We rent inspection robots to operators of indoor switchgear rooms, for the rounds that their staff now walk. The units come back knocked, scuffed and pulled about.

Please design a human-shaped patrol robot on wheels, with a screen for a face, a head that turns and nods, and two pointing arms.

1. Volume is 100 a year, at no more than €7,000 each to build and €25,000 of tooling in all.
2. With its arms down it must turn on the spot in an 800 mm aisle. It stands under 1,700 mm and weighs under 50 kg, so that two people can lift it.
3. The camera sits 1,300 to 1,650 mm up and looks at least 70° to each side and 12° up and down, with the base still.
4. It also senses temperature, discharge sound, gas and humidity, and talks with people.
5. The arms carry nothing, but rise to level. A sideways pull of 50 N on a hand, hanging or level, must neither break nor overturn the robot.
6. It runs 10 hours on a charge, drawing 70 W on average, at 1 m/s on clear floor. It climbs 1 in 10 ramps and 4 mm sills.
7. It must stop before a drop and when power fails. Releasing its stop button must start nothing. One person can push a dead robot away.
8. Our docks give 42 V DC, 3 A, through two sprung pins 86 mm apart and 46 mm above the floor, with an infrared beacon midway.
9. Its back takes 2 kg of extra sensors on a VESA 75 plate (M4), with an M12 A-coded 8-pin socket for 12 V, 1 A and network.
10. Rooms are dry and dusty, 0 to 40 °C. We change batteries on site, and outer panels in our workshop, with hand tools.
11. We expect a robot builder with sheet metal, machining, plastics, printing and electronics shops within reach, and the usual component suppliers.

---

## What the aisle, the ramp and a tug on the hand ask for

The aisle allows a swept radius of 400 mm. A hand hangs about 0.81 m up, so 50 N there tips the robot with 40 N m. With the arm level the hand is 1.10 m up, which makes 55 N m. The same pull acts 294 mm from the shoulder axis, 14.7 N m. A loaded robot of 44 kg needs 43 N to climb 1 in 10. Ten hours at 70 W is 700 Wh.

## Drive wheels under the middle

Two driven wheels and castors can turn on the spot, but the axle's place matters. Put 190 mm further back, with castors only in front, it would leave the toe corners some 485 mm from the turning centre, and the robot would need a 970 mm aisle. With the axle in the middle, the furthest heel corner is 327 mm out and the swept circle about 655 mm. A two-wheeled balancer would be shorter, but falls when power fails.

So there are four 50 mm castors in the corners and two 140 mm hub motors between them. Six wheels on rigid mounts would hang the drive wheels in the air at the foot of a ramp, by 9 mm at 1 in 10. Each motor therefore sits in a milled carrier on ball bushes, which slide on two 12 mm ground rods with 15 mm of travel each way.

Two springs of 25 N and about 3.5 kg of wheel unit put some 83 N on each tyre. At a friction of 0.6 the pair grips with 100 N. Their rated 3 N m each gives 86 N (6 / 0.07), twice what the ramp asks. Two castors climbing a 4 mm sill take 80 to 90 N, the most with the payload on the back, so sills are the tighter case. Hub motors need no belt or gearbox to maintain, and 900°/s gives 1.1 m/s.

Stiffer springs would grip better but unload the castors, which hold the robot upright. They keep 247 N. At their worst, trailing inward, they stand 166 mm from the centre, so a pair lifts at 41 N m. The robot overturns at about 62 N m (412 N × 0.15 m, already tilted). The steel base plate, 4.76 mm thick and about 7 kg, keeps the weight low. Four posts, with domed screws 10.7 mm above the floor, catch it when it pitches.

## A frame that carries and a skin that does not

A self-supporting moulded body would save parts, but injection moulds for half shells over a metre tall would swallow the tooling allowance. At 100 a year the large skins are vacuum formed in ABS and painted. Forming asks for draft, 3.5° on the body halves, and for openings that a router can reach from a few directions.

The load goes through a trunk of 2.66 mm bent aluminium, laser cut without tools and held to the chassis by six M6 screws. Ribs, sensor holders, lenses and arms are printed: all are curved, and none is worth a mould. Bearing housings and shafts are turned, with each pair of bearing seats bored in one chucking.

## A head that looks to both sides

Mounting the head straight on a servo would block the cable way and load the servo's own bearing. Instead the servo stands beside a hollow neck shaft with an 18 mm bore. The shaft runs in two 6805 bearings 33 mm apart. Gears of 40 and 60 teeth turn ±80° into 240° of the servo's 270°, and raise its 3.2 N m stall torque to 4.8 N m. Steel pins stop the head at 85°.

The nod axis lies just under the head's centre of mass, estimated 42 mm above it and 3 mm ahead. A 1.6 kg head then asks 0.22 N m at 15°. The second servo gives 1.3 N m, doubled by its gears. A stronger one would only pinch harder, as the chin comes close to the shoulders.

## Arms that survive being pulled

Hung on the gearbox's 8 mm output shaft, an arm pulled with 50 N would stress it to 292 MPa, more at its flat, and load the gearbox's own bearings. So each arm has its own 12 mm shaft in two 6001 bearings, 28 mm apart between centres. They take 525 N each, and the shaft sees 87 MPa at the outer one, against some 240 MPa yield for 303.

The gearbox only turns the arm. An arm of at most 0.5 kg, centred no more than 0.12 m out, needs up to 0.6 N m. The stepper's 0.3 N m through 19:1 gives 5.7 N m before losses, and 2 N m is the rating. Nothing is carried, so there is no brake, and a light push lowers an unpowered arm.

## Seeing a drop in time

The spring brakes, 3 N m a wheel, close whenever power goes. From 1.1 m/s their 86 N stop 42 kg in 0.3 m, plus 0.11 m for a 0.1 s delay. A depth camera tilted 30° down sees the floor from nearly 0.6 m ahead of the castors, so full speed is allowed only over floor it has seen. Elsewhere the limit is 0.25 m/s, which stops in about 40 mm. Infrared floor sensors lead the trailing castor wheels by 65 mm. After each change of direction the limit is 0.05 m/s until the castors have swung round.

A laser scanner looks out between skirt and shoes, and range sensors cover toes and heel. The stop relay holds only after a separate reset. A knob on the back frees both brakes by cable when the robot is dead.

## Power, dock and leads

A 42 V dock suits ten lithium cells in series, 37 V nominal. A 20 Ah pack holds 740 Wh. It lies behind the axle, which helps against pitching in forward braking. Two 56 mm wide plates in the heel meet the dock's pins and forgive 28 mm of sideways error, with the beacon's receiver between them.

The long leads run in four flat looms tied to the trunk sides. Where leads pass a deck, the grommets are wide enough for their plugs. The head's leads pass the neck shaft. Each arm's lead loops three quarters round its shoulder housing, and the loop opens as the arm rises.

## Building it and opening it up

Chassis first: wheels, castors, electronics and deck. The shoe cover drops past the deck, then the trunk bolts on. Shoulders, neck and harness follow. The body front is screwed to its ribs, then come face and arms, and last the backs of body and head. The battery slides in through a heel door with two screws and finds its own plug. Twelve screws release the body's back, and four more its front, once face and arms are off.

## Check against the brief

1. Cost: not costed. Both the €7,000 a robot and the €25,000 of tooling have to be worked out from suppliers' prices before release. Formed skins, printed small parts, laser-cut frames and bought hub motors serve it.
2. Aisle met at 655 mm swept, height met at 1,522 mm, mass met at an estimated 42 kg.
3. Met: camera at 1,465 mm, ±80° and ±15°.
4. Met in equipment; reading accuracy is to be tested.
5. Rising to level is met, at 90°. Strength is worked out for the shoulder's shaft and bearings only; the printed arm and its bonded elbow are to be tested. Overturning is missed: a steady pull on a level floor sets 55 against about 62 N m, too thin a margin, and with the arm level one pair of castors lifts. Castors and shoes must go 50 mm further out on each side, for about 82 N m (412 N × 0.20 m). That adds some 2 kg, which the sill test must include, and puts the heel corners at most 377 mm out. The shoes' corners have still to be drawn round the castors' swivel, and the toe sensors, their shelf and their windows set out anew.
6. Speed met at 1.1 m/s, ramp met at 86 N against 43 N. Ten hours are met only by a new pack, with 10.6 hours at 70 W; aged to 80% it gives 8.5. It must grow to some 24 Ah (700 Wh / 0.8 / 37 V), and further for the cold. The draw itself is to be added up and tested, and so are sills. With the payload and the wider stance of point 5, two castors take about 96 N there against 100 N of grip at a guessed friction, so larger castors or stiffer springs are needed.
7. Stopping at a drop is to be tested. Just after a change of direction an unswung castor wheel is only 19 mm behind its sensor, too little for a 40 mm stop. Until the castors have swung round, over a distance still to be measured, the controller keeps the robot to 0.05 m/s, which stops in 6 mm even down a 1 in 10 ramp (5 in the delay, 1 braking). Power failure, reset and brake release are provided for, also to be tested.
8. Dock interface met: the plates are centred 86 mm apart and flat from 38 to 58 mm above the floor, with the receiver midway.
9. Payload interface met with four M4 posts, 75 mm apart, through the shell and the 8-pin socket, fused at 1 A, 65 mm below their middle, clear of a plate up to 100 mm high. Between the posts, its plug would need an opening in the plate.
10. Temperature and dust are to be tested; a fan and a vented hatch serve the cooling. The fan draws in through a filter mat on the hatch, by a printed duct, since the body is open under the skirt. The battery change is met. Panel change is met with hand tools, but slow for the body front, which needs face and arms off, and for the shoe cover, which needs the trunk off. Bonded to its ribs, the front could not be changed at all, so it has screws, as on the back. A spare front comes with its sensor holders, lenses and seam strips bonded in.

One more weak spot is the nodding head. Blocked, it presses with about 23 N at the chin (2.6 N m over 0.112 m) and 32 N over the shoulder (0.08 m). A soft edge trim and a current limit are there to ease that; how far they do is still to be measured at both places.

## Still able to topple or roll off an edge

The model that follows doesn't have the wider stance, the larger battery or the change for sills yet. That holds up its release, and so does the distance for the slow start after reversing, until it is measured.

design.py (build123d, millimetres) builds the pieces and their assembly, and ends with product, the parts list, where each made piece names the folder of its shop programs. Its other words: bodies: what moves as one, the first standing still; joins: how the copies of a body hold; joints: a tree, each at 0 in the pose drawn; holds_by: the pair that keeps a setting, or hand, or load; stops: copies that meet at the end of a range; couples: gears, screws, belts and cables; rolls: how it runs on the floor; springs: their two ends; cables: drawn only; order: each copy with the way it comes from, and how far; show: about six seconds of the product at work; along: threaded on before the wire is fixed; yearly: how many are made in a year; spec: the ratings, loads, sizes and flows of such a product; drives: what moves each axis; tools: tool points with their payload; unit: two parts of one bought reducer or screw. Part 1 of 4:

FILE: design.py
"""Humanoid wheeled patrol robot for switchgear rooms: two sprung hub motors, two shoulders, head turn and head nod."""

import math
from functools import cache
from itertools import accumulate

from build123d import *


# ---------------------------------------------------------------- sizes of the skin
# Body: z, half width, depth to the front, depth to the back, fullness, depth and width of the groove between the legs
BODY_ROWS = [
    (140, 270, 236, 229, 4.5, 48, 38),
    (200, 265, 230, 223, 4.5, 46, 36),
    (270, 257, 220, 213, 4.3, 42, 33),
    (350, 242, 206, 199, 4.0, 37, 29),
    (440, 219, 189, 182, 3.6, 31, 25),
    (530, 195, 172, 164, 3.3, 25, 21),
    (600, 178, 158, 151, 3.0, 20, 18),
    (655, 165, 147, 140, 2.8, 15, 16),
    (710, 154, 137, 130, 2.7, 0, 16),
    (772, 141, 126, 119, 2.6, 0, 16),
    (835, 130, 118, 112, 2.5, 0, 16),
    (870, 135, 119, 113, 2.5, 0, 16),
    (905, 155, 125, 118, 2.5, 0, 16),
    (945, 177, 133, 125, 2.5, 0, 16),
    (990, 189, 139, 130, 2.5, 0, 16),
    (1035, 188, 140, 131, 2.5, 0, 16),
    (1080, 182, 134, 127, 2.5, 0, 16),
    (1120, 175, 122, 118, 2.5, 0, 16),
    (1152, 167, 109, 107, 2.5, 0, 16),
    (1174, 155, 97, 96, 2.4, 0, 16),
    (1191, 135, 85, 85, 2.3, 0, 16),
    (1202, 110, 74, 74, 2.2, 0, 16),
    (1206, 86, 66, 66, 2.1, 0, 16),
    (1209, 68, 60, 60, 2, 0, 16),
    (1214, 58, 56, 56, 2, 0, 16),
    (1224, 55, 55, 55, 2, 0, 16),
    (1238, 55, 55, 55, 2, 0, 16),
    (1256, 55, 55, 55, 2, 0, 16),
]
SHOE_ROWS = [  # the same columns; a welt runs round its foot, and the groove parts the toes
    (44, 272, 286, 263, 3.4, 54, 36),
    (56, 271, 285, 262, 3.4, 54, 36),
    (68, 270, 284, 261, 3.4, 54, 36),
    (80, 268, 281, 258, 3.4, 54, 36),
    (91, 261, 271, 251, 3.4, 54, 36),
    (104, 259, 268, 249, 3.4, 54, 36),
    (120, 257, 265, 247, 3.4, 54, 36),
    (136, 255, 261, 245, 3.4, 54, 36),
    (154, 248, 246, 238, 3.4, 54, 36),
    (165, 233, 224, 222, 3.4, 54, 36),
    (168, 212, 200, 201, 3.4, 54, 36),
]
SOLE_ROWS = [  # it flares to a lip at its foot
    (12, 271, 285, 260, 3.4, 54, 36),
    (27, 269, 283, 258, 3.4, 54, 36),
    (35, 267, 280, 256, 3.4, 54, 36),
    (44, 262.5, 274.5, 252.5, 3.4, 54, 36),
    (60, 261, 273, 251, 3.4, 54, 36),
    (67, 256, 268, 246, 3.4, 54, 36),
    (70, 247, 259, 237, 3.4, 54, 36),
]
HEEL_FULLNESS = 5  # squarer than the toes, round the rear castors
# Head: y, half width, height above and below its middle, fullness above and below
HEAD_Z = 1360
FACE_ROWS = [
    (-100, 125, 118, 116, 3.2, 4),
    (-97, 134, 125, 124, 3.1, 4),
    (-90, 141, 131, 131, 3, 4),
    (-79, 146, 135, 135, 3, 4),
    (-65, 148.3, 137.7, 137.3, 3, 4),
    (-50, 149.5, 139, 138.5, 3, 4),
    (-25, 151, 140.5, 140, 3, 4),
]
SKULL_ROWS = [
    (-75, 151, 140.5, 140, 3, 4),
    FACE_ROWS[-2],
    (-22, 148, 137.5, 137, 3, 4),
    (10, 145.5, 135.5, 135, 3, 3.9),
    (45, 140, 131, 131, 2.9, 3.6),
    (78, 126, 119, 120, 2.8, 3.3),
    (104, 105, 99, 100, 2.7, 3),
    (121, 78, 73, 74, 2.6, 2.7),
    (130, 45, 42, 42, 2.5, 2.5),
]
# Arm: z, inner and outer x, half depth, fullness
ARM_ROWS = [
    (778, 247, 259, 8, 2),
    (786, 244.5, 264, 14, 2.1),
    (806, 241.5, 273, 22, 2.2),
    (845, 236.5, 282, 31, 2.3),
    (905, 228.5, 285, 39, 2.4),
    (955, 217, 283, 44, 2.5),
    (995, 204, 280.5, 47, 2.6),
    (1040, 194, 273, 48, 2.6),
    (1080, 187, 263, 48, 2.6),
    (1112, 184, 251, 45, 2.6),  # above the shoulder axis the inner face stands off, to clear the back as the arm rises
    (1136, 179, 236, 38, 2.6),
    (1149, 176, 223, 29, 2.6),
    (1155, 181, 211, 18, 2.6),
]
BEARINGS_ROUND = (0, 1.5, 3.5, 6, 9.5, 14, 20, 27, 35, 43, 51, 60, 70, 80, 90)  # degrees from the front, closest at the groove
FORM_DRAFT = 3.5
GROOVE_ROOT = 12
FORMED_WALL = 4
THIN_WALL = 2.4  # head and forearms
BOND = 0.15  # glue line behind the shells
PLAY = 0.3  # round what is let into a shell, and at seams
HEM_Z, NECK_TOP = 200, 1236  # the scanner looks out under the hem, ahead and behind
SOLE_Z, WELT_Z, SHOE_TOP = 25, 62, SHOE_ROWS[-1][0]
SOLE_OPENING = (442, 406, 70)  # width, length, corner
SHOE_OPENING, SHOE_OPENING_Y = (324, 272, 20), 23
SCANNER_BAY, SCANNER_BAY_Y = (110, 200, 50), -96
TOE_SLOTS = [(55, 135), (130, 135), (202, 135)]  # x, z
TOE_SLOT = (28, 10)

# Openings in the body front
GRILLE_Z, GRILLE_RINGS, GRILLE_SLOT, GRILLE_BRIDGE = 1016, (10.5, 21.5, 32.5, 43.5), 4.76, 4.5
CHEST_SENSOR_Z, CHEST_SENSOR_D = (1121, 1161), 16
BADGE, BADGE_Z = (70, 33, 3), 1089
WAIST_Z, WAIST_EYES = 836, [(-33.5, 19), (0, 16), (33.5, 19)]  # x, diameter
WAIST_TILT, WAIST_LENS, WAIST_LENS_Y = 30, (12, 24), -113.5  # the depth camera looks down at the floor ahead
SONAR_Z, SONAR_X, SONAR_D = 720, 14, 16
PROBE_Z, PROBE_D, PROBE_BEZEL = 672, 14, 30
CHEST_LIGHT, CHEST_LIGHT_W = [(138, 1080), (97, 1020), (80, 1011)], 19  # x, z
LEG_LIGHT, LEG_LIGHT_W = [(-34, 450), (-46, 252)], 16  # y, z
CHEST_LIGHT_BACK = Plane((110, -101, 1042), x_dir=(0.55, 0.35, 0.76), z_dir=(-0.45, 0.89, -0.08))
LEG_LIGHT_BACK = Plane((224, -40, 351), x_dir=(-0.21, 0.06, 0.98), z_dir=(-0.98, 0.06, -0.214))
ARM_HOLE = 66
SPEAKER_Y, CHEST_SENSOR_Y, WAIST_Y, SONAR_Y = -116, -84, -85, -121  # backs of the holders
SPEAKER_PITCH, WAIST_EAR_X, SONAR_EAR_X = 63, 52, 29

# Back of the body
HATCH, HATCH_Z = (190, 240, 10), 390
HATCH_SCREWS = [(x, y, z) for y, z in ((208.6, 283), (166.1, 497)) for x in (82, -82)]
HATCH_VENTS, HATCH_VENT = [(0, z) for z in range(396, 480, 13)], (80, 7)
HATCH_FRAME_BACK = Plane((0, 171, HATCH_Z), z_dir=(0, 1, 0.2))
RIB_Z, RIB_T, RIB_W, RIB_LEG_X = (546, 940), 12, 16, 55
BACK_SCREWS = [(x, y, z) for y, z in zip((158.9, 120.8), RIB_Z) for x in (45, -45)]
FRONT_SCREWS = [(x, -y, z) for y, z in zip((163.4, 127.2), RIB_Z) for x in (RIB_LEG_X, -RIB_LEG_X)]
SPOT_FACE, INSERT_SUNK = 9.5, 4
STRIP_W, STRIP_T, SEAM_INSERT_SUNK = 40, 5, 4.3  # the strips under the side seams
SEAM_FIXINGS = [  # place and direction of the screws of skirt, waist and shoulder
    ((261.3, 12, 230), (0.99, 0.06, 0.11)),
    ((204.9, 12, 490), (0.96, 0.06, 0.26)),
    ((153.2, 12, 710), (0.98, 0.08, 0.2)),
    ((95, 12, 1204.4), (0.15, 0.04, 0.99)),
]
STOP_Z, STOP_HOLE, BUTTON_Z, BUTTON_HOLE = 1055, 44, 998, 28
BUTTON_X = (0, 38, -38)  # main switch, reset, brake release
PAYLOAD_Z, PAYLOAD_PITCH, PAYLOAD_HOLE = 835, (75, 75), 10  # VESA 75, M4
SOCKET_Z, SOCKET_HOLE = 770, 30  # M12, below a plate up to 100 high; fingers reach the plug's ring

# Head
FACE_Y = FACE_ROWS[0][0]
SCREEN, SCREEN_Z, CAMERA_Z, CAMERA_HOLE = (197, 148), 1358, 1465, (11, 14)
SCREEN_R, GLASS_ROOM = 1.5, 1.1  # the router's corner
CAP_ROWS = [(1478, 76, 57), (1492, 75, 56), (1504, 73, 54), (1514, 68, 49), (1520, 60, 41), (1522, 50, 31)]  # z, half width, half depth
CAP_Y = 9
HEAD_SEAM_Y, MICROPHONE_HOLE = FACE_ROWS[-2][0], 62
NECK_OPENING = (144, 184, 42)
TRIM_NOSE, TRIM_LAP, TRIM_T = 2, 4, 1  # the soft channel on its edge
HEAD_SCREW_X, HEAD_SCREW_Y, HEAD_SCREW_Z = 147.1, -38, (1300, 1401)
HEAD_SCREW_HOLE, HOOP_INSERT_SUNK = (3.8, 7.5), 2.5  # hole and spot face
DISPLAY, DISPLAY_T, GASKET_T = (210, 164), 6.6, 1.5
BRACKET_Y = -90
BRACKET_BOSSES = [(x, SCREEN_Z + z) for x in (-38, 38) for z in (-90, 90)]
CAMERA_BOSSES = [(-13, CAMERA_Z), (13, CAMERA_Z)]
FACE_BOARD_Z, FACE_BOARD_HOLES = 1398, (78, 58)

# Arms
ELBOW_Z = 990
ARM_WALL, SPIGOT_L, ELBOW_LEAN = 4.5, 10, 0.2
ARM_LIGHT, ARM_LIGHT_R = [(232, 1119), (258, 1004)], 8  # x, z of the ends of its edge
ARM_PAD_X, ARM_SPINE_X, ARM_SPINE_Z = 197, 244, (1008, 1078)
ARM_COVER_Z = (1016, 1070)

# ---------------------------------------------------------------- sizes of the inside, all of it
PLATE_T, FRAME_T, PANEL_T, BEND_R = 4.76, 2.66, 1.9, 3
EDGE = 0.5  # lead-in on turned pieces
CLEAR = {3: 3.4, 4: 4.5, 5: 5.5, 6: 6.6}
CLINCH_HOLE = {3: 4.2, 4: 5.4, 6: 8.7}

# Chassis
WHEEL_D, WHEEL_W, TRACK = 140, 45, 380  # 5.5 inch hub motors
AXLE_Z, AXLE_D, AXLE_FLATS, AXLE_END_X = WHEEL_D / 2, 14, 12, 126
CASTOR_H, CASTOR_D, CASTOR_TRAIL, CASTOR_PITCH = 70, 50, 23, 48
CASTOR_PLATE, CASTORS = 60, [(s * x, y) for x, y in ((175, -190), (200, 172)) for s in (1, -1)]  # in the sole's corners, as far out as they can swivel
BASE_OUTLINE = [(188, -243), (240, -180), (240, 225)]  # its left half
BASE_Z = CASTOR_H
BASE_TOP = BASE_Z + PLATE_T
POST_L = 140
DECK_Z = BASE_TOP + POST_L
DECK_TOP = DECK_Z + PLATE_T
POSTS = [(x, y) for y in (-100, 120) for x in (138, -138)]
SHOE_POSTS = [(x, y) for x in (176, -176) for y in (-92, 92)]
SOLE_SCREWS = [(s * x, y) for x, y in ((230, -70), (230, 70), (66, -218), (90, 212)) for s in (1, -1)]
TIP_POSTS = [(s * x, y) for x, y in ((110, -233), (130, 223)) for s in (1, -1)]
TIP_POST_Z, HEEL_EAR = 14, 24  # a domed screw under each is its skid, 10.7 over the floor; the foot of a 7 degree ramp takes 9.4
GUIDE_X, GUIDE_Y, TRAVEL = 144, 42, 15  # the foot or the crest of a 7 degree ramp takes 11
GUIDES = [(s * GUIDE_X, s * y) for s in (1, -1) for y in (-GUIDE_Y, GUIDE_Y)]
ROD_D, BUSH_D, BUSH_L, BUSH_SPAN, BUSH_GROOVE = 12, 21, 57, 46, (20, 1.3)  # LM12LUU, with grooves for DIN 471 21 x 1.2
BUSH_Z, SEAT_T = BASE_TOP + TRAVEL, 3
CARRIER_T, CARRIER_W, CARRIER_H, LUG_W, CLAMP_Y, CLAMP_GAP = 32, 116, BUSH_SPAN - 2 * BUSH_GROOVE[1], 50, 15.5, 0.3
CARRIER_LOW = BUSH_Z + (BUSH_L - CARRIER_H) / 2 - AXLE_Z  # underside of its bar, above the axle
SPRING_Z = BUSH_Z + BUSH_L + SEAT_T
SPRING_D, SPRING_WIRE, SPRING_COILS, SPRING_FREE = 20, 1.6, 14, 97  # long and soft: 25 N each as fitted and 13 N at full droop, which leaves 247 N on the castors
AXLE_CAP_T = 9.53
RELEASE_X, RELEASE_Z, RELEASE_PULL = 140, 144, 12  # where the Bowden cable meets a brake, and the knob's stroke
BATTERY, BATTERY_Y, PAD_T, PAD_GAP = (156, 200, 75), 124, 4, 2.7  # behind the axle, against pitching as it brakes; it slides out through the heel
BATTERY_Z, DOOR_Y = BASE_TOP + BATTERY[2] / 2, BATTERY_Y + BATTERY[1] / 2 + PAD_GAP
BATTERY_DOOR, DOOR_SCREWS, DOOR_GRIP = (206, 77, 4), [(93, BATTERY_Z + 6), (-93, BATTERY_Z + 6)], 6
GUARD_PLAY, GUARD_SCREWS = 0.8, [(x, BATTERY_Y + y) for x in (96, -96) for y in (-55, 55)]
PACK_PLUG, PACK_PLUG_Z, PACK_PLUG_EARS, PACK_PLUG_T = (26, 10, 10), 54, (22, -22), 3  # the pack slides onto it; its height above the base plate
CONTACTOR_Y, CONTACTOR_PITCH, CONTACTOR_H = -55, 54, 50
DRIVER_Y, DRIVER_HOLES = -150, (118, 56)
SCANNER_Y, SCANNER_HOLES = -136, (36, 28)
ROUTER_Y, ROUTER_PITCH = 108, 104
CONTACT_X, CONTACT_W, CONTACT_Z = 43, 56, 46.5  # two plain faces in the heel, for the dock's sprung pins
CONTACT_BLOCK, BLOCK_Y = (196, 30, 23), 224  # y of its inner face
CONTACT_Y, BLOCK_Z, BLOCK_GRIP = BLOCK_Y + CONTACT_BLOCK[1], CONTACT_Z - CONTACT_BLOCK[2] / 2, 8
CONTACT_HOLES = [(x, -18) for x in (-16, 16)]
BLOCK_SCREWS = [(x, y) for x in (CONTACT_X, -CONTACT_X) for y in (178, 193)]
HEEL_SENSOR_X, HEEL_WAY = 86, (125, 85)
TOE_SENSOR, TOE_SENSOR_HOLES = (30, 14, 15), [(-10, 8), (10, 8)]
TOE_SENSORS = [(57, -231, -10), (129, -240, 10), (197, -207, 42)]  # x, y and bearing of each window
SHELF_POSTS, SHELF_Z = [(96, -194), (200, -146)], BASE_TOP + 50
FLOOR_SENSOR_LEAD, FLOOR_SENSOR_ASIDE, FLOOR_SENSOR_PITCH, FLOOR_EYE = 42, 20, 26, 12
FLOOR_SENSORS = [(x - math.copysign(FLOOR_SENSOR_ASIDE, x) * (y > 0), y + math.copysign(FLOOR_SENSOR_LEAD, y)) for x, y in CASTORS]  # one leads each castor; the rear ones look past the trailing wheel

# Trunk
TRUNK_X, TRUNK_Y, TRUNK_FLANGE, TRUNK_SCREW_X = 95, 70, 25, 80
FOOT_X, FOOT_Y = 112, (-45, 0, 45)
SHOULDER_DECK_Z = 1160
LEDGE_Z, LEDGE_TIP, LEDGE_SCREWS = SHOULDER_DECK_Z - FRAME_T, 72.5, [(81, y) for y in (-40, 40)]  # the trunk sides' tops, on which the shoulder deck lies
PANEL_LEVELS, CHEST_LEVELS, FAN_LEVELS, SWITCH_LEVELS = (250, RIB_Z[0], 776), (RIB_Z[1], 1075), (400, 470), (990, 1075)
FRONT_LEVELS = (*PANEL_LEVELS, *CHEST_LEVELS)
PAYLOAD_LEVELS = (PAYLOAD_Z - 80, PAYLOAD_Z + 40)
BACK_LEVELS = (*FAN_LEVELS, *RIB_Z, *PAYLOAD_LEVELS, *SWITCH_LEVELS)
SWITCH_Y, PAYLOAD_Y, PAYLOAD_POST = 116, 98, (7.1, 22)  # the posts hold a VESA 75 plate clear of the shell
FAN_Z, FAN_PITCH = sum(FAN_LEVELS) / 2, 50
DUCT_Y, DUCT, DUCT_FLOOR, FILTER = TRUNK_Y + PANEL_T + 15, (90, 94), 3, (98, 102)  # the duct stands on the fan, round the hatch's vents
FILTER_BACK = Plane((0, 170.7, FAN_Z), z_dir=(0, 1, 0.2))  # where the duct's mouth meets the filter
STANDOFF_L = 10
BOARD, BOARD_T, BOARD_R, BOARD_HOLES = (130, 96), 1.6, 3, (120, 86)
BOARD_Y = -TRUNK_Y - PANEL_T + STANDOFF_L
POWER_Z, COMPUTER_Z, CONVERTER_Z, CONTROL_Z, AMPLIFIER_Z = 300, 440, 608, 716, 985
COMPUTER_HOLES, CONVERTER_X, CONVERTER_PITCH, AMPLIFIER_HOLES = (100, 134), 32, 74, (50, 34)
POWER_PLUGS = {
    "battery": (-50, -28), "wheels": (-2, -28), "charge": (-56, 4), "button": (-56, 24), "converter": (-34, 39),
    "computer": (-11, 39), "head": (3, 39), "amplifier": (17, 41), "fan": (30, 41), "router": (43, 41),
    "stop": (57, 18), "control": (57, -4), "status": (59, -23), "contactor": (20, -42), "brakes": (42, -42), "toes": (16, 6), "heel": (16, -2), "bus": (16, -10),
    "panel": (5, -10.5), "payload": (25.5, 9.5),
}
CONTROL_PLUGS = {
    "supply": (-44, -40), "converter": (-21, -42), "serial": (3, -43), "status": (19, -43), "thermometer": (33, -43), "pickup": (46, -43),
    "left motor": (-59, 20), "right motor": (59, 20),
    **{f"{side} {light} light": (u, v) for side, u in (("left", -59), ("right", 59)) for light, v in (("arm", -4), ("chest", -14), ("leg", -24))},
    "left home": (-47, 42), "turn": (-28, 41), "probe": (-9, 42), "sonar": (9, 42), "nod": (28, 41), "right home": (47, 42),
}
MAIN_FUSE = (-28, -28)
LEAD_HOLE, LEAD_BORE = 25, 19  # every lead passes its grommet with the plug on
SCANNER_WAY, SERVO_WAY, PICKUP_WAY = (0, -90), (48, 42), (-48, -42)
CLIP_H, LEAD_HOLDER_Z = 5.5, 1077
WINDOW_LEVELS = range(330, 1000, 158)
TIE_LEVELS = [z + WINDOW_LEVELS.step / 2 for z in WINDOW_LEVELS[:-1]]
LOOM, LOOM_Y, TIE_W, TIE_T, TIE_HEAD, TIE_SLOT = (5, 28), 19, 4.8, 1.3, (5.6, 8, 7.9), (2.7, 6)  # two flat looms lie on each trunk side
WHEEL_CLIP = (70, -70)

# Shoulders
SHOULDER_Z, SHOULDER_RANGE, OVERRUN = 1100, (-20, 90), 5
SHOULDER_BOLT_R, GEARBOX_BOLT_R, ARM_BOLT_R, SHOULDER_PIN_R = 34.5, 14, 15, 15
FLANGE_T, ARM_FLANGE_T, PIN_D, STOP_LUG_H = 6, 8, 6, 4.5
PIN_BORE = PIN_D - 0.03  # reamed under size, for a press fit
HOME_GAP, HOME_MARK = 0.8, 8  # the switch reaches 1.1 on stainless steel
HOUSING_X, COUPLING_X, STUB_X, ARM_FLANGE_X = TRUNK_X + FLANGE_T, 105, 116, 188
SHOULDER_BEARING_X = (136, 164)
SET_SCREW_X = (110, 123)
ARM_LEAD_D, ARM_LEAD_R, ARM_TIE_X, ARM_BOOT_X = 3, 26, 135, 162  # the lights' lead is tied to the housing, and loops round it to a boot in the arm
GEARBOX_L, GEARBOX_RATIO, NEMA_HOLES = 35, 19, [(x, y) for x in (-15.5, 15.5) for y in (-15.5, 15.5)]  # NEMA 17

# Neck
TURN_RANGE, NOD_RANGE = 80, 15
NOD_Y, NOD_Z = -35, 1325  # under the head's centre of mass
NECK_BEARING_Z = (SHOULDER_DECK_Z, SHOULDER_DECK_Z + 33)
NECK_BOLT_R, NECK_PIN_R, YOKE_BOLT_R = 28.5, 24, 21
NECK_FLANGE_T, NECK_PIN_SEAT = 14, 10
GEAR_MODULE, GEAR_TEETH, NOD_TEETH, PINION_TEETH, GEAR_W, BACKLASH = 1, 60, 80, 40, 8, 0.1
GEAR_CENTRES, NOD_CENTRES = [GEAR_MODULE * (teeth + PINION_TEETH) / 2 + 0.1 for teeth in (GEAR_TEETH, NOD_TEETH)]  # 0.1 over, for the play of the pilots
SERVO_HOLES, SERVO_MIDDLE, SERVO_WINDOW = [(x, y) for x in (-34.85, 14.65) for y in (-5, 5)], -10.1, (40.9, 20.2)  # standard servo, located by the sides of its window
SERVO_NOTCH, SERVO_SCREWS = (7, 4.6), [(x, math.copysign(5.5, y)) for x, y in SERVO_HOLES]  # a notch at each end passes its lead; the screws stand back from it
HORN_FACE, HORN_D, HORN_BOLT_R, HORN_PILOT = 17, 21, 7, 1.5
GEAR_Z = SHOULDER_DECK_Z - FRAME_T - HORN_FACE - GEAR_W
GEAR_SCREW_Z, NECK_FLATS, NECK_FLAT, NECK_FLAT_L = 12, (135, 225), 11.5, 17
NECK_SHAFT_Z, YOKE_Z, YOKE_X = 1132, 1212, 36
CHEEK_X = YOKE_X + HORN_FACE + GEAR_W
NOD_BUSH, NOD_END_X, CHEEK_BORE = (12, 14, 12, 20), YOKE_X + 1.1, 18  # the bush's bore, seat, length and flange
NOD_HOUSING_BOLT_R, NOD_BOLT_R, NOD_PIN_R, NOD_OVERRUN = 13, 14, 30, 2

# Turned pieces: steps (diameter, length) outside, then inside, from z = 0
POST = [(16, POST_L)], []
SHOE_POST = [(12, SHOE_TOP - FORMED_WALL - BASE_TOP)], []
TIP_POST = [(16, BASE_Z - TIP_POST_Z)], []
TIP_POST_HOLE = TIP_POST[0][0][0] + 2
GUIDE_ROD = [(ROD_D, POST_L)], []  # ground shafting, h6
SEAT_CAP, SEAT_STEM = 4, DECK_Z - SPRING_Z - TRAVEL  # the cap is pressed on the ball bush; the stem guides the spring, and is the bump stop
SPRING_SEAT = [(25, SEAT_CAP + SEAT_T), (15.5, SEAT_STEM)], [(BUSH_D - 0.09, SEAT_CAP), (12.5, SEAT_T + SEAT_STEM)]
END_THREAD = {4: (12, 16), 6: (15, 20)}  # depth tapped and drilled
MOTOR_FLANGE = [(80, FLANGE_T), (39.96, 2)], [(22.04, FLANGE_T + 2)]  # 22 pilot of the gearbox
SHOULDER_HOUSING = [(80, FLANGE_T), (48, 6), (40, 62 + STOP_LUG_H)], [(40, 7), (28.01, 64), (24, 3 + STOP_LUG_H)]  # H7 for 6001, whose outer rings slide in
SHOULDER_SPACER = [(16, 8), (27.6, 4), (16, 8)], [(12.2, 20)]  # carries the press from one inner ring to the other; its collar centres it until the shaft is in
SHOULDER_SHAFT = [(12, 56), (16, 8), (40, ARM_FLANGE_T)], []
SHOULDER_RELIEFS = [(11.96, 0, 19.5), (11.8, 28.5, 47.5)]  # diameter, from, to: only the two seats are k5
SHAFT_FLAT, SHAFT_FLAT_L, CENTRE_HOLE = 5, 14, 1.5
SHAFT_GROOVE, BORE_GROOVE = (11.5, 1.1), (29.4, 1.3)  # DIN 471 12 x 1, DIN 472 28 x 1.2
COUPLING = [(20, 24)], [(8.02, 10.5), (12, 13.5)]
NECK_HOUSING = [(70, NECK_FLANGE_T), (46, 29)], [(37.01, 40.1), (33, 2.9)]  # H7 for 6805, whose outer rings slide in
NECK_SPACER = [(28.5, 11), (36.6, 4), (28.5, 11)], [(25.2, 26)]
NECK_SHAFT = [(25, 68), (28.5, 6), (56, FLANGE_T)], [(18, 80)]
NECK_RELIEFS = [(24.96, 0, 27.5), (24.8, 35.5, 60.5)]
NECK_GEAR = [(GEAR_MODULE * (GEAR_TEETH + 2), GEAR_W), (38, 14), (28.5, SHOULDER_DECK_Z - GEAR_Z - GEAR_W - 14)], [(25, SHOULDER_DECK_Z - GEAR_Z)]
NECK_PINION = [(GEAR_MODULE * (PINION_TEETH + 2), GEAR_W + HORN_PILOT)], [(7, GEAR_W), (HORN_D + 0.05, HORN_PILOT)]
NOD_HOUSING = [(32, 2 * (YOKE_X - FRAME_T))], [(NOD_BUSH[1], 2 * (YOKE_X - FRAME_T))]
NOD_HOUSING_THREAD = (7, 10)  # depth tapped and drilled
NOD_GEAR_X, NOD_GEAR_FLOOR = CHEEK_X + 2, 8
NOD_GEAR = (
    [(CHEEK_BORE - 0.04, NOD_GEAR_X - CHEEK_X), (GEAR_MODULE * (NOD_TEETH + 2), GEAR_W), (18, CHEEK_X - GEAR_W - NOD_END_X)],
    [(CLEAR[4], NOD_GEAR_FLOOR), (NOD_BUSH[0], NOD_GEAR_X - NOD_GEAR_FLOOR - NOD_END_X)],
)
NOD_PIVOT = [(NOD_BUSH[0] - 0.04, NOD_GEAR_X - NOD_GEAR_FLOOR + NOD_END_X), (CHEEK_BORE - 0.04, 30)], []  # its length sets the end play; the bracket's right cheek floats on its head

UP, DOWN, AHEAD, BEHIND, OUT, IN = (0, 0, 1), (0, 0, -1), (0, -1, 0), (0, 1, 0), (1, 0, 0), (-1, 0, 0)
ON, UNDER = (Align.CENTER, Align.CENTER, Align.MIN), (Align.CENTER, Align.CENTER, Align.MAX)
ALL = (-400, 400)


# ---------------------------------------------------------------- features
def facing(way, points):
    """Places at these points, with their z along way."""
    return [Location(Plane(p, x_dir=UP if way[0] else OUT, z_dir=way)) for p in points]


def level(z, points, way=UP):
    return facing(way, [(x, y, z) for x, y in points])


def upright(y, points, way=BEHIND):
    return facing(way, [(x, y, z) for x, z in points])


def raised(places, by):
    return [p * Pos(0, 0, by) for p in places]


def corners(pitch, x=0, y=0):
    return [(x + i * pitch[0] / 2, y + j * pitch[1] / 2) for i in (1, -1) for j in (1, -1)]


def polar(radius, *degrees):
    return [(radius * math.cos(math.radians(a)), radius * math.sin(math.radians(a))) for a in degrees or (45, 135, 225, 315)]


def on_flanges(levels):
    return [(x, z) for x in (TRUNK_SCREW_X, -TRUNK_SCREW_X) for z in levels]


def block(x, y, z, mode=Mode.ADD):
    with Locations((sum(x) / 2, sum(y) / 2, sum(z) / 2)):
        Box(abs(x[1] - x[0]), abs(y[1] - y[0]), abs(z[1] - z[0]), mode=mode)


def bosses(d, height, places, mode=Mode.ADD):
    with Locations(*places):
        Cylinder(d / 2, height, align=ON, mode=mode)


def holes(d, depth, places):
    with Locations(*places):
        Cylinder(d / 2, depth, align=UNDER, mode=Mode.SUBTRACT)


def tapped(size, thread, depth, places):
    """Blind threads, with the tap drill's hole and point below them."""
    core = size - {3: 0.5, 4: 0.7, 6: 1}[size]
    holes(size, thread, places)
    holes(core, depth, places)
    with Locations(*[p * Pos(0, 0, -depth) for p in places]):
        Cone(0, core / 2, 0.3 * core, align=UNDER, mode=Mode.SUBTRACT)


def circles(d, points, mode=Mode.SUBTRACT):
    with Locations(*points):
        Circle(d / 2, mode=mode)


def stroke(plane, points, width):
    """A round-ended band along the points."""
    with BuildSketch(plane) as band:
        for a, b in zip(points, points[1:]):
            SlotCenterPoint((Vector(a) + Vector(b)) / 2, b, width)
    return band.sketch


def bent(plane, points, thickness):
    """The section of a bent sheet whose middle runs through the points."""
    with BuildSketch(plane) as section:
        with BuildLine():
            FilletPolyline(*points, radius=BEND_R + thickness / 2)
        trace(line_width=thickness)
    return section.sketch


def contour(steps, way):
    """(diameter, z) along turned steps, outside (way 1) or inside (-1), with each standing edge broken."""
    points, z = [], 0
    for k, (d, length) in enumerate(steps):
        start, end = [not 0 <= n < len(steps) or way * (d - steps[n][0]) > 0 for n in (k - 1, k + 1)]
        points += [(d - 2 * way * EDGE, z), (d, z + EDGE)] if start else [(d, z)]
        z += length
        points += [(d, z - EDGE), (d - 2 * way * EDGE, z)] if end else [(d, z)]
    return points


def length_of(steps):
    return sum(length for _, length in steps[0])


def turned(steps):
    """The half section of a turned piece."""
    inside = contour(steps[1], -1) or [(0, 0), (0, length_of(steps))]
    with BuildSketch(Plane.XZ) as section:
        Polygon(*[(d / 2, z) for d, z in contour(steps[0], 1) + inside[::-1]], align=None)
    return section.sketch


def relieve(reliefs):
    """Shallow undercuts along a shaft."""
    for d, low, high in reliefs:
        with BuildSketch(Plane.XY.offset(low)) as ring:
            Circle(d / 2 + 1)
            Circle(d / 2, mode=Mode.SUBTRACT)
        extrude(ring.sketch, high - low, mode=Mode.SUBTRACT)


def tooth_gaps(teeth):
    """The gaps of an involute gear of 20 degrees, with a tooth on +x."""
    pitch = GEAR_MODULE * teeth / 2
    base, root, tip = pitch * math.cos(math.radians(20)), pitch - 1.25 * GEAR_MODULE, pitch + 1.2 * GEAR_MODULE

    def involute(r):
        a = math.acos(min(base / r, 1))
        return math.tan(a) - a

    half = (math.pi * GEAR_MODULE / 2 + BACKLASH) / 2 / pitch - involute(pitch)
    flank = [polar(r, math.degrees(half + involute(r)))[0] for r in (root + 0.3, pitch, tip)]
    foot = (root, flank[0][1] - 0.25)
    with BuildSketch() as gap:
        with BuildLine():
            ThreePointArc(*flank)
            Polyline(flank[0], foot, (root, 0))
            Line(flank[2], (flank[2][0], 0))
            mirror(about=Plane.XZ)
        make_face()
    with BuildSketch() as gaps:
        with PolarLocations(0, teeth, start_angle=180 / teeth):
            add(gap.sketch)
    return gaps.sketch


# ---------------------------------------------------------------- sculpted bodies
def blended(rows):
    """The rows with one more between each two, on curves that never overshoot them."""
    steps = [math.dist(a[:4], b[:4]) for a, b in zip(rows, rows[1:])]
    rates = [[(v - u) / h for u, v in zip(a, b)] for a, b, h in zip(rows, rows[1:], steps)]
    inner = [[2 * p * q / (p + q) if p * q > 0 else 0 for p, q in zip(a, b)] for a, b in zip(rates, rates[1:])]
    first, last = [[2 * p - q if abs(q) < 2 * abs(p) else 0 for p, q in zip(rates[k], inner[k])] for k in (0, -1)]
    slopes = [first, *inner, last]
    out = [rows[0]]
    for k, h in enumerate(steps):
        out += [[(a + b) / 2 + h * (p - q) / 8 for a, b, p, q in zip(rows[k], rows[k + 1], slopes[k], slopes[k + 1])], rows[k + 1]]
    return out


def squircle(degrees, fullness):
    """The point of a unit rounded square at that bearing: across, and ahead."""
    s, c = math.sin(math.radians(degrees)), math.cos(math.radians(degrees))
    r = (abs(s) ** fullness + abs(c) ** fullness) ** (-1 / fullness)
    return r * s, r * c


def groove(x, depth, width):
    return depth * math.exp((GROOVE_ROOT - math.hypot(x, GROOVE_ROOT)) / width)


def skin(rows, point, bearings, axis, wall):
    """A smooth solid along axis through point(bearing, *row); with a wall, the room that lies so far inside it."""
    rows, closed, axis, wires = blended(rows), bearings[-1] - bearings[0] == 360, Vector(axis), []
    for k, row in enumerate(rows):
        before, after = rows[max(k - 1, 0)], rows[min(k + 1, len(rows) - 1)]
        end = (k == 0) - (k == len(rows) - 1)
        middle = (point(90, *row) + point(-90, *row)) / 2
        points = []
        for b in bearings[: -1 if closed else None]:
            here = point(b, *row)
            along = sum((v.normalized() for v in (point(b, *after) - here, here - point(b, *before)) if v.length), Vector())
            inward = (point(b + 0.1, *row) - point(b - 0.1, *row)).cross(along).normalized()
            inward *= math.copysign(1, inward.dot(middle - here))
            if end:
                inward += axis * (end - inward.dot(axis))
            points.append(here + inward * wall)
        curve = Edge.make_spline(points, periodic=closed, parameters=list(bearings))
        wires.append(Wire([curve] if closed else [curve, Edge.make_line(points[-1], points[0])]))
    return Solid.make_loft(wires)


@cache
def body_skin(side, wall=0):
    """Front (-1) or back (1) of the body, running on past seam, hem and neck, where it is trimmed."""

    def point(bearing, z, half, front, back, fullness, depth, width):
        across, ahead = squircle(bearing, fullness)
        across = across if ahead > 0 else math.copysign(1, across)
        y = ahead * (front if side < 0 else back)
        x = across * (half - y * math.tan(math.radians(FORM_DRAFT)))
        return Vector(x, side * y + (groove(x, depth, width) * ahead if side < 0 else 0), z)

    quarter = (*BEARINGS_ROUND, 101)
    return skin(BODY_ROWS, point, (*(-b for b in quarter[:0:-1]), *quarter), (0, 0, 1), wall)


def foot_point(bearing, z, half, front, back, fullness, depth, width):
    across, ahead = squircle(bearing, fullness if abs(bearing) < 90 else HEEL_FULLNESS)
    return Vector(across * half, -ahead * (front - groove(across * half, depth, width) if ahead > 0 else back), z)


@cache
def foot_skin(sole, wall=0):
    half = (*BEARINGS_ROUND, *range(100, 181, 10))
    return skin(SOLE_ROWS if sole else SHOE_ROWS, foot_point, (*(-b for b in half[:0:-1]), *half), (0, 0, 1), wall)


@cache
def head_skin(side, wall=0):
    """Face (-1) or back (1) of the head, running on past the seam."""

    def point(bearing, y, half, above, below, full_above, full_below):
        across, up = squircle(bearing, full_above if abs(bearing) < 90 else full_below)
        return Vector(across * half, y, HEAD_Z + up * (above if up > 0 else below))

    return skin(FACE_ROWS if side < 0 else SKULL_ROWS, point, range(-180, 181, 10), (0, 1, 0), wall)


@cache
def arm_skin(wall=0):
    def point(bearing, z, inner, outer, half, fullness):
        across, out = squircle(bearing, fullness)
        return Vector((inner + outer) / 2 + out * (outer - inner) / 2, across * half, z)

    return skin(ARM_ROWS, point, range(-90, 271, 15), (0, 0, 1), wall)


def cap_skin(wall=0):
    def point(bearing, z, half, deep):
        across, ahead = squircle(bearing, 2.4)
        return Vector(across * half, CAP_Y - ahead * deep, z)

    return skin(CAP_ROWS, point, range(-180, 181, 15), (0, 0, 1), wall)


# ---------------------------------------------------------------- formed shells
def grille_arcs():
    """The middle lines of the grille's slots."""
    starts = [math.degrees(math.asin((GRILLE_BRIDGE + GRILLE_SLOT) / 2 / r)) for r in GRILLE_RINGS]
    return [Edge.make_circle(r, Plane((0, GRILLE_Z)), a + start, a + 90 - start) for r, start in zip(GRILLE_RINGS, starts) for a in range(0, 360, 90)]


FRONT_HOLES = [  # x, z, diameter; they pilot the sensors' barrels and the holders' spigots while these are bonded
    *[(0, z, CHEST_SENSOR_D + 2 * PLAY) for z in CHEST_SENSOR_Z],
    *[(x, WAIST_Z, d + 2 * PLAY) for x, d in WAIST_EYES],
    *[(x, SONAR_Z, SONAR_D + 2 * PLAY) for x in (-SONAR_X, SONAR_X)],
    (0, PROBE_Z, PROBE_BEZEL + 2 * PLAY),
]
PAYLOAD_POSTS = corners(PAYLOAD_PITCH, 0, PAYLOAD_Z)
BACK_HOLES = {  # diameter, places
    "stop button": (STOP_HOLE, [(0, STOP_Z)]),
    "button": (BUTTON_HOLE, [(x, BUTTON_Z) for x in BUTTON_X]),
    "payload post": (PAYLOAD_HOLE, PAYLOAD_POSTS),
    "payload socket": (SOCKET_HOLE, [(0, SOCKET_Z)]),
}
SEAM = Location(Plane.ZX)
SEAM_SCREWS = [Location(Plane((side * x, y, z), z_dir=(side * u, v, w))) for side in (1, -1) for (x, y, z), (u, v, w) in SEAM_FIXINGS]


def make_body_front():
    with BuildPart() as shell:
        add(body_skin(-1))
        block(ALL, (-400, -PLAY), (HEM_Z, NECK_TOP), Mode.INTERSECT)
        add(body_skin(-1, FORMED_WALL), mode=Mode.SUBTRACT)
        with BuildSketch(Plane.XZ):
            for x, z, d in FRONT_HOLES:
                circles(d, [(x, z)], Mode.ADD)
            for side in (1, -1):
                add(stroke(Plane.XY, [(side * x, z) for x, z in CHEST_LIGHT], CHEST_LIGHT_W + 2 * PLAY))
            for arc in grille_arcs():
                SlotArc(arc, GRILLE_SLOT)
        extrude(amount=200, mode=Mode.SUBTRACT)
        with BuildSketch(Plane.YZ):
            add(stroke(Plane.XY, LEG_LIGHT, LEG_LIGHT_W + 2 * PLAY))
            circles(ARM_HOLE, [(0, SHOULDER_Z)], Mode.ADD)
        extrude(amount=300, both=True, mode=Mode.SUBTRACT)
        holes(5, 12, facing(AHEAD, FRONT_SCREWS))
        bosses(SPOT_FACE, 10, facing(AHEAD, FRONT_SCREWS), Mode.SUBTRACT)
    return shell.part


def make_body_back():
    with BuildPart() as shell:
        add(body_skin(1))
        block(ALL, (PLAY, 400), (HEM_Z, NECK_TOP), Mode.INTERSECT)
        add(body_skin(1, FORMED_WALL), mode=Mode.SUBTRACT)
        with BuildSketch(Plane.XZ):
            with Locations((0, HATCH_Z)):
                RectangleRounded(HATCH[0] + 4 * PLAY, HATCH[1] + 4 * PLAY, HATCH[2] + 2 * PLAY)
            for d, points in BACK_HOLES.values():
                circles(d, points, Mode.ADD)
            circles(5, [(x, z) for x, _, z in BACK_SCREWS], Mode.ADD)
        extrude(amount=-300, mode=Mode.SUBTRACT)
        bosses(SPOT_FACE, 10, facing(BEHIND, BACK_SCREWS), Mode.SUBTRACT)
        holes(ARM_HOLE, 600, facing(OUT, [(300, 0, SHOULDER_Z)]))
        holes(5, 8, raised(SEAM_SCREWS, 1))
    return shell.part


def make_hatch():
    with BuildPart() as hatch:
        with BuildSketch(Plane.XZ):
            with Locations((0, HATCH_Z)):
                RectangleRounded(*HATCH)
            with Locations(*HATCH_VENTS):
                SlotOverall(*HATCH_VENT, mode=Mode.SUBTRACT)
            circles(5, [(x, z) for x, _, z in HATCH_SCREWS])
        extrude(amount=-300)
        add(body_skin(1), mode=Mode.INTERSECT)
        add(body_skin(1, FORMED_WALL), mode=Mode.SUBTRACT)
        bosses(SPOT_FACE, 10, facing(BEHIND, HATCH_SCREWS), Mode.SUBTRACT)
    return hatch.part


def shoe_opening():
    with BuildSketch() as opening:
        with Locations((0, SHOE_OPENING_Y)):
            RectangleRounded(*SHOE_OPENING)
        with Locations((0, SCANNER_BAY_Y)):
            RectangleRounded(*SCANNER_BAY)
        fillet(opening.vertices().sort_by_distance((0, SHOE_OPENING_Y - SHOE_OPENING[1] / 2))[:2], 20)
    return opening.sketch


def heel_window(gap):
    with BuildSketch(Plane.XZ.offset(-DOOR_Y)) as window:
        with Locations((0, BATTERY_Z)):
            RectangleRounded(BATTERY_DOOR[0] + 2 * gap, BATTERY_DOOR[1] + 2 * gap, BATTERY_DOOR[2] + gap)
    return window.sketch


def castor_notches():
    with BuildSketch() as notches:
        with Locations(*CASTORS):
            RectangleRounded(CASTOR_PLATE + 3, CASTOR_PLATE + 3, 6)
    return notches.sketch


def contact_notch():
    with BuildSketch(Plane.XZ.offset(-BLOCK_Y)) as notch:
        with Locations((0, BLOCK_Z + CONTACT_BLOCK[2] + 1.5)):
            RectangleRounded(CONTACT_BLOCK[0] + 4, 42, 4, align=(Align.CENTER, Align.MAX))
    return notch.sketch


def make_shoe_cover():
    with BuildPart() as cover:
        add(foot_skin(False))
        block(ALL, ALL, (0, WELT_Z), Mode.SUBTRACT)
        add(foot_skin(False, FORMED_WALL), mode=Mode.SUBTRACT)
        with BuildSketch():
            add(shoe_opening())
            circles(5.5, SHOE_POSTS, Mode.ADD)
        extrude(amount=200, mode=Mode.SUBTRACT)
        with BuildSketch(Plane.XZ):  # the toe sensors' windows
            with Locations(*[(side * x, z) for x, z in TOE_SLOTS for side in (1, -1)]):
                SlotOverall(*TOE_SLOT)
        extrude(amount=300, mode=Mode.SUBTRACT)
        extrude(heel_window(2 * PLAY), 60, dir=BEHIND, mode=Mode.SUBTRACT)
    return cover.part


def make_sole_band():
    with BuildPart() as band:
        add(foot_skin(True))
        block(ALL, ALL, (0, SOLE_Z), Mode.SUBTRACT)
        add(foot_skin(True, FORMED_WALL), mode=Mode.SUBTRACT)
        with BuildSketch():
            RectangleRounded(*SOLE_OPENING)
            add(castor_notches())
            circles(5.5, SOLE_SCREWS, Mode.ADD)
            circles(FLOOR_EYE + 2, FLOOR_SENSORS, Mode.ADD)
            circles(TIP_POST_HOLE, TIP_POSTS, Mode.ADD)
        extrude(amount=100, mode=Mode.SUBTRACT)
        extrude(contact_notch(), 60, dir=BEHIND, mode=Mode.SUBTRACT)
    return band.part


# ---------------------------------------------------------------- printed pieces in the body
def lining(side):
    """The room inside a body shell, less the glue line."""
    return body_skin(side, FORMED_WALL + BOND)


def rib(side, z):
    """A bow that lies against a body shell, on two legs that stand on the trunk."""
    leg_x, foot_y = (RIB_LEG_X, TRUNK_Y + PANEL_T) if side < 0 else (TRUNK_SCREW_X, TRUNK_Y)
    feet = upright(side * foot_y, [(leg_x, z), (-leg_x, z)])
    with BuildPart() as hollow:
        add(body_skin(side, FORMED_WALL + RIB_W))
        block(ALL, (0, side * 400), (z - RIB_T, z + RIB_T), Mode.INTERSECT)
        for x in (leg_x, -leg_x):
            block((x - RIB_W / 2, x + RIB_W / 2), (side * foot_y, side * 400), (z - 50, z + 50), Mode.SUBTRACT)
    with BuildPart() as bow:
        block(ALL, (side * 10, side * 400), (z - RIB_T / 2, z + RIB_T / 2))
        add(lining(side), mode=Mode.INTERSECT)
        add(hollow.part, mode=Mode.SUBTRACT)
        if side < 0:
            holes(5, 10, feet)
            holes(5, 14, facing(AHEAD, [p for p in FRONT_SCREWS if p[2] == z]))
        else:
            bosses(CLEAR[4], 6, feet, Mode.SUBTRACT)
            bosses(8, 200, [p * Pos(0, 0, 6) for p in feet], Mode.SUBTRACT)
            holes(5, 14, facing(BEHIND, [p for p in BACK_SCREWS if p[2] == z]))
    return bow.part


def make_front_hip_rib():
    return rib(-1, RIB_Z[0])


def make_front_chest_rib():
    return rib(-1, RIB_Z[1])


def make_back_hip_rib():
    return rib(1, RIB_Z[0])


def make_back_chest_rib():
    return rib(1, RIB_Z[1])


def seam_strip(low, high, inmost, tip):
    """Lies under a side seam: bonded into the body front, with the back lapped over it and screwed. One shape serves left and right."""
    screws = [p for p in SEAM_SCREWS if p.position.X > 0 and low < p.position.Z < high]
    with BuildPart() as room:
        add(body_skin(1, FORMED_WALL + BOND + STRIP_T))
        for place in screws:
            way = Plane(place).z_dir
            with Locations(Plane(place.position, x_dir=BEHIND, z_dir=(way.X, 0, way.Z))):
                Box(2 * STRIP_W, 14, 28, mode=Mode.SUBTRACT)
    with BuildPart() as lap:
        block((inmost, 400), (0, STRIP_W / 2), (low, high))
        block((tip[0], 400), ALL, (tip[1] - 20, tip[1] + 20), Mode.SUBTRACT)  # blunts its sharpest corner
        add(lining(1), mode=Mode.INTERSECT)
        add(room.part, mode=Mode.SUBTRACT)
        holes(5, 20, screws)
    with BuildPart() as strip:
        add(SEAM.inverse() * lap.part)
        mirror(about=Plane.XY)
    return strip.part


def make_skirt_strip():
    return seam_strip(HEM_Z + 2, RIB_Z[0] - RIB_T / 2 - PLAY, 184, (260, HEM_Z))


def make_waist_strip():
    """Its ends find the ribs, and so set the shells' height."""
    return seam_strip(RIB_Z[0] + RIB_T / 2 + PLAY, RIB_Z[1] - RIB_T / 2 - 3 * PLAY, 0, (163, RIB_Z[1]))


def make_shoulder_strip():
    return seam_strip(SHOULDER_Z + ARM_HOLE / 2 + 5, NECK_TOP - 2, 43, (164, SHOULDER_Z + ARM_HOLE / 2))


def make_hatch_frame():
    with BuildPart() as frame:
        with BuildSketch(Plane.XZ):
            with Locations((0, HATCH_Z)):
                RectangleRounded(HATCH[0] + 24, HATCH[1] + 24, HATCH[2] + 12)
                RectangleRounded(HATCH[0] - 22, HATCH[1] - 22, 36, mode=Mode.SUBTRACT)
        extrude(amount=-300)
        split(bisect_by=HATCH_FRAME_BACK)
        add(lining(1), mode=Mode.INTERSECT)
        holes(5, 30, facing(BEHIND, HATCH_SCREWS))
    return frame.part


def lens(plane, points, width, proud, back, strip):
    """A light that stands through its window, with a flange inside the shell and a channel for the LED strip."""
    with BuildPart() as flange:
        extrude(stroke(plane, points, width + 10), 300, dir=plane.z_dir)
        split(bisect_by=back, keep=Keep.BOTTOM)
        add(lining(-1), mode=Mode.INTERSECT)
    with BuildPart() as light:
        extrude(stroke(plane, points, width), 300, dir=plane.z_dir)
        split(bisect_by=back, keep=Keep.BOTTOM)
        add(body_skin(-1).translate(plane.z_dir * proud), mode=Mode.INTERSECT)
        add(flange.part)
        with Locations(back):
            Box(strip + 1, 10.4, 3 + BOND, align=UNDER, mode=Mode.SUBTRACT)
    return light.part


@cache
def make_left_chest_lens():
    return lens(Plane.XZ, CHEST_LIGHT, CHEST_LIGHT_W, 1.5, CHEST_LIGHT_BACK, 50)


def make_right_chest_lens():
    return mirror(make_left_chest_lens(), Plane.YZ)


@cache
def make_left_leg_lens():
    return lens(Plane.YZ, LEG_LIGHT, LEG_LIGHT_W, 4, LEG_LIGHT_BACK, 200)


def make_right_leg_lens():
    return mirror(make_left_leg_lens(), Plane.YZ)


def make_chest_plate():
    with BuildPart() as plate:
        with BuildSketch(Plane.XZ.offset(100)):
            with Locations((0, BADGE_Z)):
                RectangleRounded(*BADGE)
        extrude(amount=100)
        add(body_skin(-1).translate((0, -3, 0)), mode=Mode.INTERSECT)
        add(body_skin(-1).translate((0, -BOND, 0)), mode=Mode.SUBTRACT)
    return plate.part


SPEAKER_FIXINGS = upright(SPEAKER_Y, corners((SPEAKER_PITCH, SPEAKER_PITCH), 0, GRILLE_Z))
WAIST_SEAT = Location((0, WAIST_LENS_Y, WAIST_Z), (WAIST_TILT - 90, 0, 0)) * Pos(0, 0, WAIST_LENS[1])
WAIST_FIXINGS = [WAIST_SEAT * Pos(x, 0) for x in (WAIST_EAR_X, -WAIST_EAR_X)]
SONAR_FIXINGS = upright(SONAR_Y, [(SONAR_EAR_X, SONAR_Z), (-SONAR_EAR_X, SONAR_Z)])


def make_speaker_holder():
    middle = upright(SPEAKER_Y, [(0, GRILLE_Z)], AHEAD)
    with BuildPart() as holder:
        bosses(106, 40, middle)
        bosses(73, 40, middle, Mode.SUBTRACT)
        bosses(94, 40, [middle[0] * Pos(0, 0, 6)], Mode.SUBTRACT)
        holes(4, 5.5, SPEAKER_FIXINGS)
        add(lining(-1), mode=Mode.INTERSECT)
    return holder.part


def make_chest_sensor_holder():
    eyes = [(0, z) for z in CHEST_SENSOR_Z]
    with BuildPart() as holder:
        extrude(stroke(Plane.XZ.offset(-CHEST_SENSOR_Y), eyes, 26), 60, dir=AHEAD)
        holes(CHEST_SENSOR_D + 0.2, 60, upright(CHEST_SENSOR_Y, eyes))
        add(lining(-1), mode=Mode.INTERSECT)
    return holder.part

def make_depth_camera_holder():
    with BuildPart() as holder:
        with BuildSketch(Plane.XZ.offset(-WAIST_Y)):
            with Locations((0, WAIST_Z + 6)):
                Rectangle(2 * WAIST_EAR_X + 12, 38)
        extrude(amount=40)
        add(lining(-1), mode=Mode.INTERSECT)
        for x, d in WAIST_EYES[::2]:  # spigots
            bosses(d, WAIST_Y - WAIST_LENS_Y, upright(WAIST_Y, [(x, WAIST_Z)], AHEAD))
        split(bisect_by=Plane(WAIST_SEAT), keep=Keep.BOTTOM)
        holes(WAIST_LENS[0] + 2 * PLAY, 40, [WAIST_SEAT * Pos(x, 0) for x, _ in WAIST_EYES])
        holes(4, 5.5, WAIST_FIXINGS)
    return holder.part


def make_sonar_holder():
    with BuildPart() as holder:
        with BuildSketch(Plane.XZ.offset(-SONAR_Y)):
            with Locations((0, SONAR_Z)):
                RectangleRounded(2 * SONAR_EAR_X + 12, 28, 5)
            add(stroke(Plane.XY, [(0, SONAR_Z - 10), (0, PROBE_Z)], PROBE_BEZEL + 10))
            circles(SONAR_D + 2 * PLAY, [(SONAR_X, SONAR_Z), (-SONAR_X, SONAR_Z)])
        extrude(amount=40)
        holes(4, 5.5, SONAR_FIXINGS)
        add(lining(-1), mode=Mode.INTERSECT)
        bosses(PROBE_BEZEL, 20, upright(SONAR_Y, [(0, PROBE_Z)], AHEAD))  # the probe's bezel
        holes(PROBE_D + 0.2, 40, upright(SONAR_Y, [(0, PROBE_Z)]))
    return holder.part


# ---------------------------------------------------------------- head and arm shells
def screen_window():
    with BuildSketch(Plane.XZ.offset(-BRACKET_Y)) as window:
        with Locations((0, SCREEN_Z)):
            RectangleRounded(SCREEN[0] + 2 * GLASS_ROOM, SCREEN[1] + 2 * GLASS_ROOM, SCREEN_R + GLASS_ROOM)
    return window.sketch


def neck_opening(more=0):
    with BuildSketch(Plane.XY.offset(NECK_TOP + 26)) as opening:
        RectangleRounded(NECK_OPENING[0] + 2 * more, NECK_OPENING[1] + 2 * more, NECK_OPENING[2] + more)
    return opening.sketch


HEAD_SCREWS = [p for side, way in ((1, OUT), (-1, IN)) for p in facing(way, [(side * HEAD_SCREW_X, HEAD_SCREW_Y, z) for z in HEAD_SCREW_Z])]
FACE_FIXINGS = upright(BRACKET_Y, BRACKET_BOSSES + CAMERA_BOSSES)
CAMERA_EYE = upright(FACE_Y, [(0, CAMERA_Z)], AHEAD)
HEAD_HEIGHT = (1200, 1520)


def make_face_shell():
    with BuildPart() as shell:
        add(head_skin(-1))
        block(ALL, (HEAD_SEAM_Y - PLAY, 400), HEAD_HEIGHT, Mode.SUBTRACT)
        add(head_skin(-1, THIN_WALL), mode=Mode.SUBTRACT)
        extrude(screen_window(), 20, dir=AHEAD, mode=Mode.SUBTRACT)
        with Locations(*CAMERA_EYE):
            CounterSinkHole(CAMERA_HOLE[0] / 2, CAMERA_HOLE[1] / 2, 5, 90)
        extrude(neck_opening(), -50, mode=Mode.SUBTRACT)
    return shell.part


def make_head_back():
    with BuildPart() as shell:
        add(head_skin(1))
        block(ALL, (-400, HEAD_SEAM_Y), HEAD_HEIGHT, Mode.SUBTRACT)
        add(head_skin(1, THIN_WALL), mode=Mode.SUBTRACT)
        holes(HEAD_SCREW_HOLE[0], 5, HEAD_SCREWS)
        bosses(HEAD_SCREW_HOLE[1], 5, HEAD_SCREWS, Mode.SUBTRACT)
        holes(MICROPHONE_HOLE, 15, level(1500, [(0, CAP_Y)]))
        extrude(neck_opening(), -50, mode=Mode.SUBTRACT)
    return shell.part


def make_neck_trim(side):
    """A length of soft edge channel on the neck opening of the face (-1) or the back (1)."""
    with BuildPart() as edge:
        extrude(neck_opening(2 * TRIM_LAP), -50)
        extrude(neck_opening(-BOND), -50, mode=Mode.SUBTRACT)
        add(head_skin(side, -BOND), mode=Mode.INTERSECT)
        add(head_skin(side, THIN_WALL + BOND), mode=Mode.SUBTRACT)
    with BuildPart() as trim:
        extrude(neck_opening(TRIM_LAP), -50)
        extrude(neck_opening(-TRIM_NOSE), -50, mode=Mode.SUBTRACT)
        block(ALL, (HEAD_SEAM_Y + side * PLAY, -side * 400), HEAD_HEIGHT, Mode.SUBTRACT)
        add(head_skin(side, -TRIM_T), mode=Mode.INTERSECT)
        add(head_skin(side, THIN_WALL + TRIM_T), mode=Mode.SUBTRACT)
        add(edge.part, mode=Mode.SUBTRACT)
    return trim.part


def make_display_frame():
    with BuildPart() as frame:
        with BuildSketch(Plane.XZ.offset(-BRACKET_Y)):
            with Locations((0, SCREEN_Z)):
                RectangleRounded(DISPLAY[0] + 12, DISPLAY[1] + 12, 8)
                RectangleRounded(92, DISPLAY[1] + 30, 6)
                Rectangle(DISPLAY[0] + 2 * GLASS_ROOM, DISPLAY[1] + 2 * GLASS_ROOM, mode=Mode.SUBTRACT)
            with Locations((0, CAMERA_Z - 5)):
                RectangleRounded(38, 34, 5)
            with Locations((0, CAMERA_Z)):
                Rectangle(15, 15, mode=Mode.SUBTRACT)
        extrude(amount=12)
        add(head_skin(-1, THIN_WALL + BOND), mode=Mode.INTERSECT)
        holes(4, 5.5, FACE_FIXINGS)
    return frame.part


def make_head_hoop():
    """Lies under the head's seam: bonded into the face, with the back shell screwed to it."""
    with BuildPart() as room:
        add(head_skin(1, THIN_WALL + 4))
        for side in (1, -1):
            for z in HEAD_SCREW_Z:
                block((side * (HEAD_SCREW_X - 10), side * 200), ALL, (z - 6, z + 6), Mode.SUBTRACT)
    with BuildPart() as hoop:
        block(ALL, (HEAD_SEAM_Y - 9, HEAD_SCREW_Y + 6), HEAD_HEIGHT)
        add(head_skin(-1, THIN_WALL + BOND), mode=Mode.INTERSECT)
        add(head_skin(1, THIN_WALL + PLAY), mode=Mode.INTERSECT)
        add(room.part, mode=Mode.SUBTRACT)
        block((-NECK_OPENING[0] / 2 - 5, NECK_OPENING[0] / 2 + 5), ALL, (1200, HEAD_Z), Mode.SUBTRACT)
        holes(4, 12, HEAD_SCREWS)
        holes(CHEEK_BORE + 3, 400, on_nod(200))  # passes the nod pivot and its screw
    return hoop.part


def make_head_cap():
    with BuildPart() as cap:
        add(cap_skin())
        add(head_skin(1).translate((0, 0, BOND)), mode=Mode.SUBTRACT)
        add(cap_skin(THIN_WALL), mode=Mode.SUBTRACT)
        holes(2.5, 5, level(CAP_ROWS[-1][0], [(x, CAP_Y + y) for x, y in polar(22, *range(0, 360, 60))]))  # sound ports
    return cap.part


def arm_window(inset):
    (x0, z0), (x1, z1) = ARM_LIGHT
    with BuildSketch(Plane.XZ) as window:
        Polygon((x0 + inset, z0 - inset), (x1 + inset, z1 + inset), (300, z1 + inset), (300, z0 - inset), align=None)
        fillet(window.vertices().sort_by(Axis.X)[:2], ARM_LIGHT_R - inset)
    return window.sketch


def on_shoulder(x, points=((0, 0),), way=OUT):
    """Places across the left shoulder's axis; their own x points up."""
    return facing(way, [(x, -v, SHOULDER_Z + u) for u, v in points])


ARM_BOLTS, ARM_LEAD = polar(ARM_BOLT_R, 0, 90, 180, 270), (ARM_LEAD_R, 0)
ARM_COVER_FIXINGS = facing(OUT, [(ARM_SPINE_X, 0, z) for z in ARM_COVER_Z])


def make_upper_arm():
    with BuildPart() as inside:
        bosses(64, 30, on_shoulder(ARM_PAD_X, way=IN))
        block((170, ARM_SPINE_X), (-6, 6), ARM_SPINE_Z)  # carries the lights and their cover
        holes(28, 20, upright(10, [(218, sum(ARM_SPINE_Z) / 2)]))
        add(arm_skin(THIN_WALL / 2), mode=Mode.INTERSECT)
    with BuildPart() as spigot:
        add(arm_skin(THIN_WALL + BOND))
        block(ALL, ALL, (ELBOW_Z - SPIGOT_L, ELBOW_Z + 1), Mode.INTERSECT)
    with BuildPart() as arm:
        add(arm_skin())
        block(ALL, ALL, (700, ELBOW_Z), Mode.SUBTRACT)
        add(spigot.part)
        add(arm_skin(ARM_WALL), mode=Mode.SUBTRACT)
        extrude(arm_window(0), 60, both=True, mode=Mode.SUBTRACT)
        add(inside.part)
        holes(SHOULDER_SHAFT[0][-1][0] + 0.4, 30, on_shoulder(ARM_FLANGE_X))
        holes(CLEAR[4], 10, on_shoulder(ARM_PAD_X, ARM_BOLTS))
        holes(8, 30, on_shoulder(ARM_PAD_X + 8, [ARM_LEAD]))  # passes the plug of the lights' lead, and takes its boot
        holes(4, 6, ARM_COVER_FIXINGS)
    return arm.part
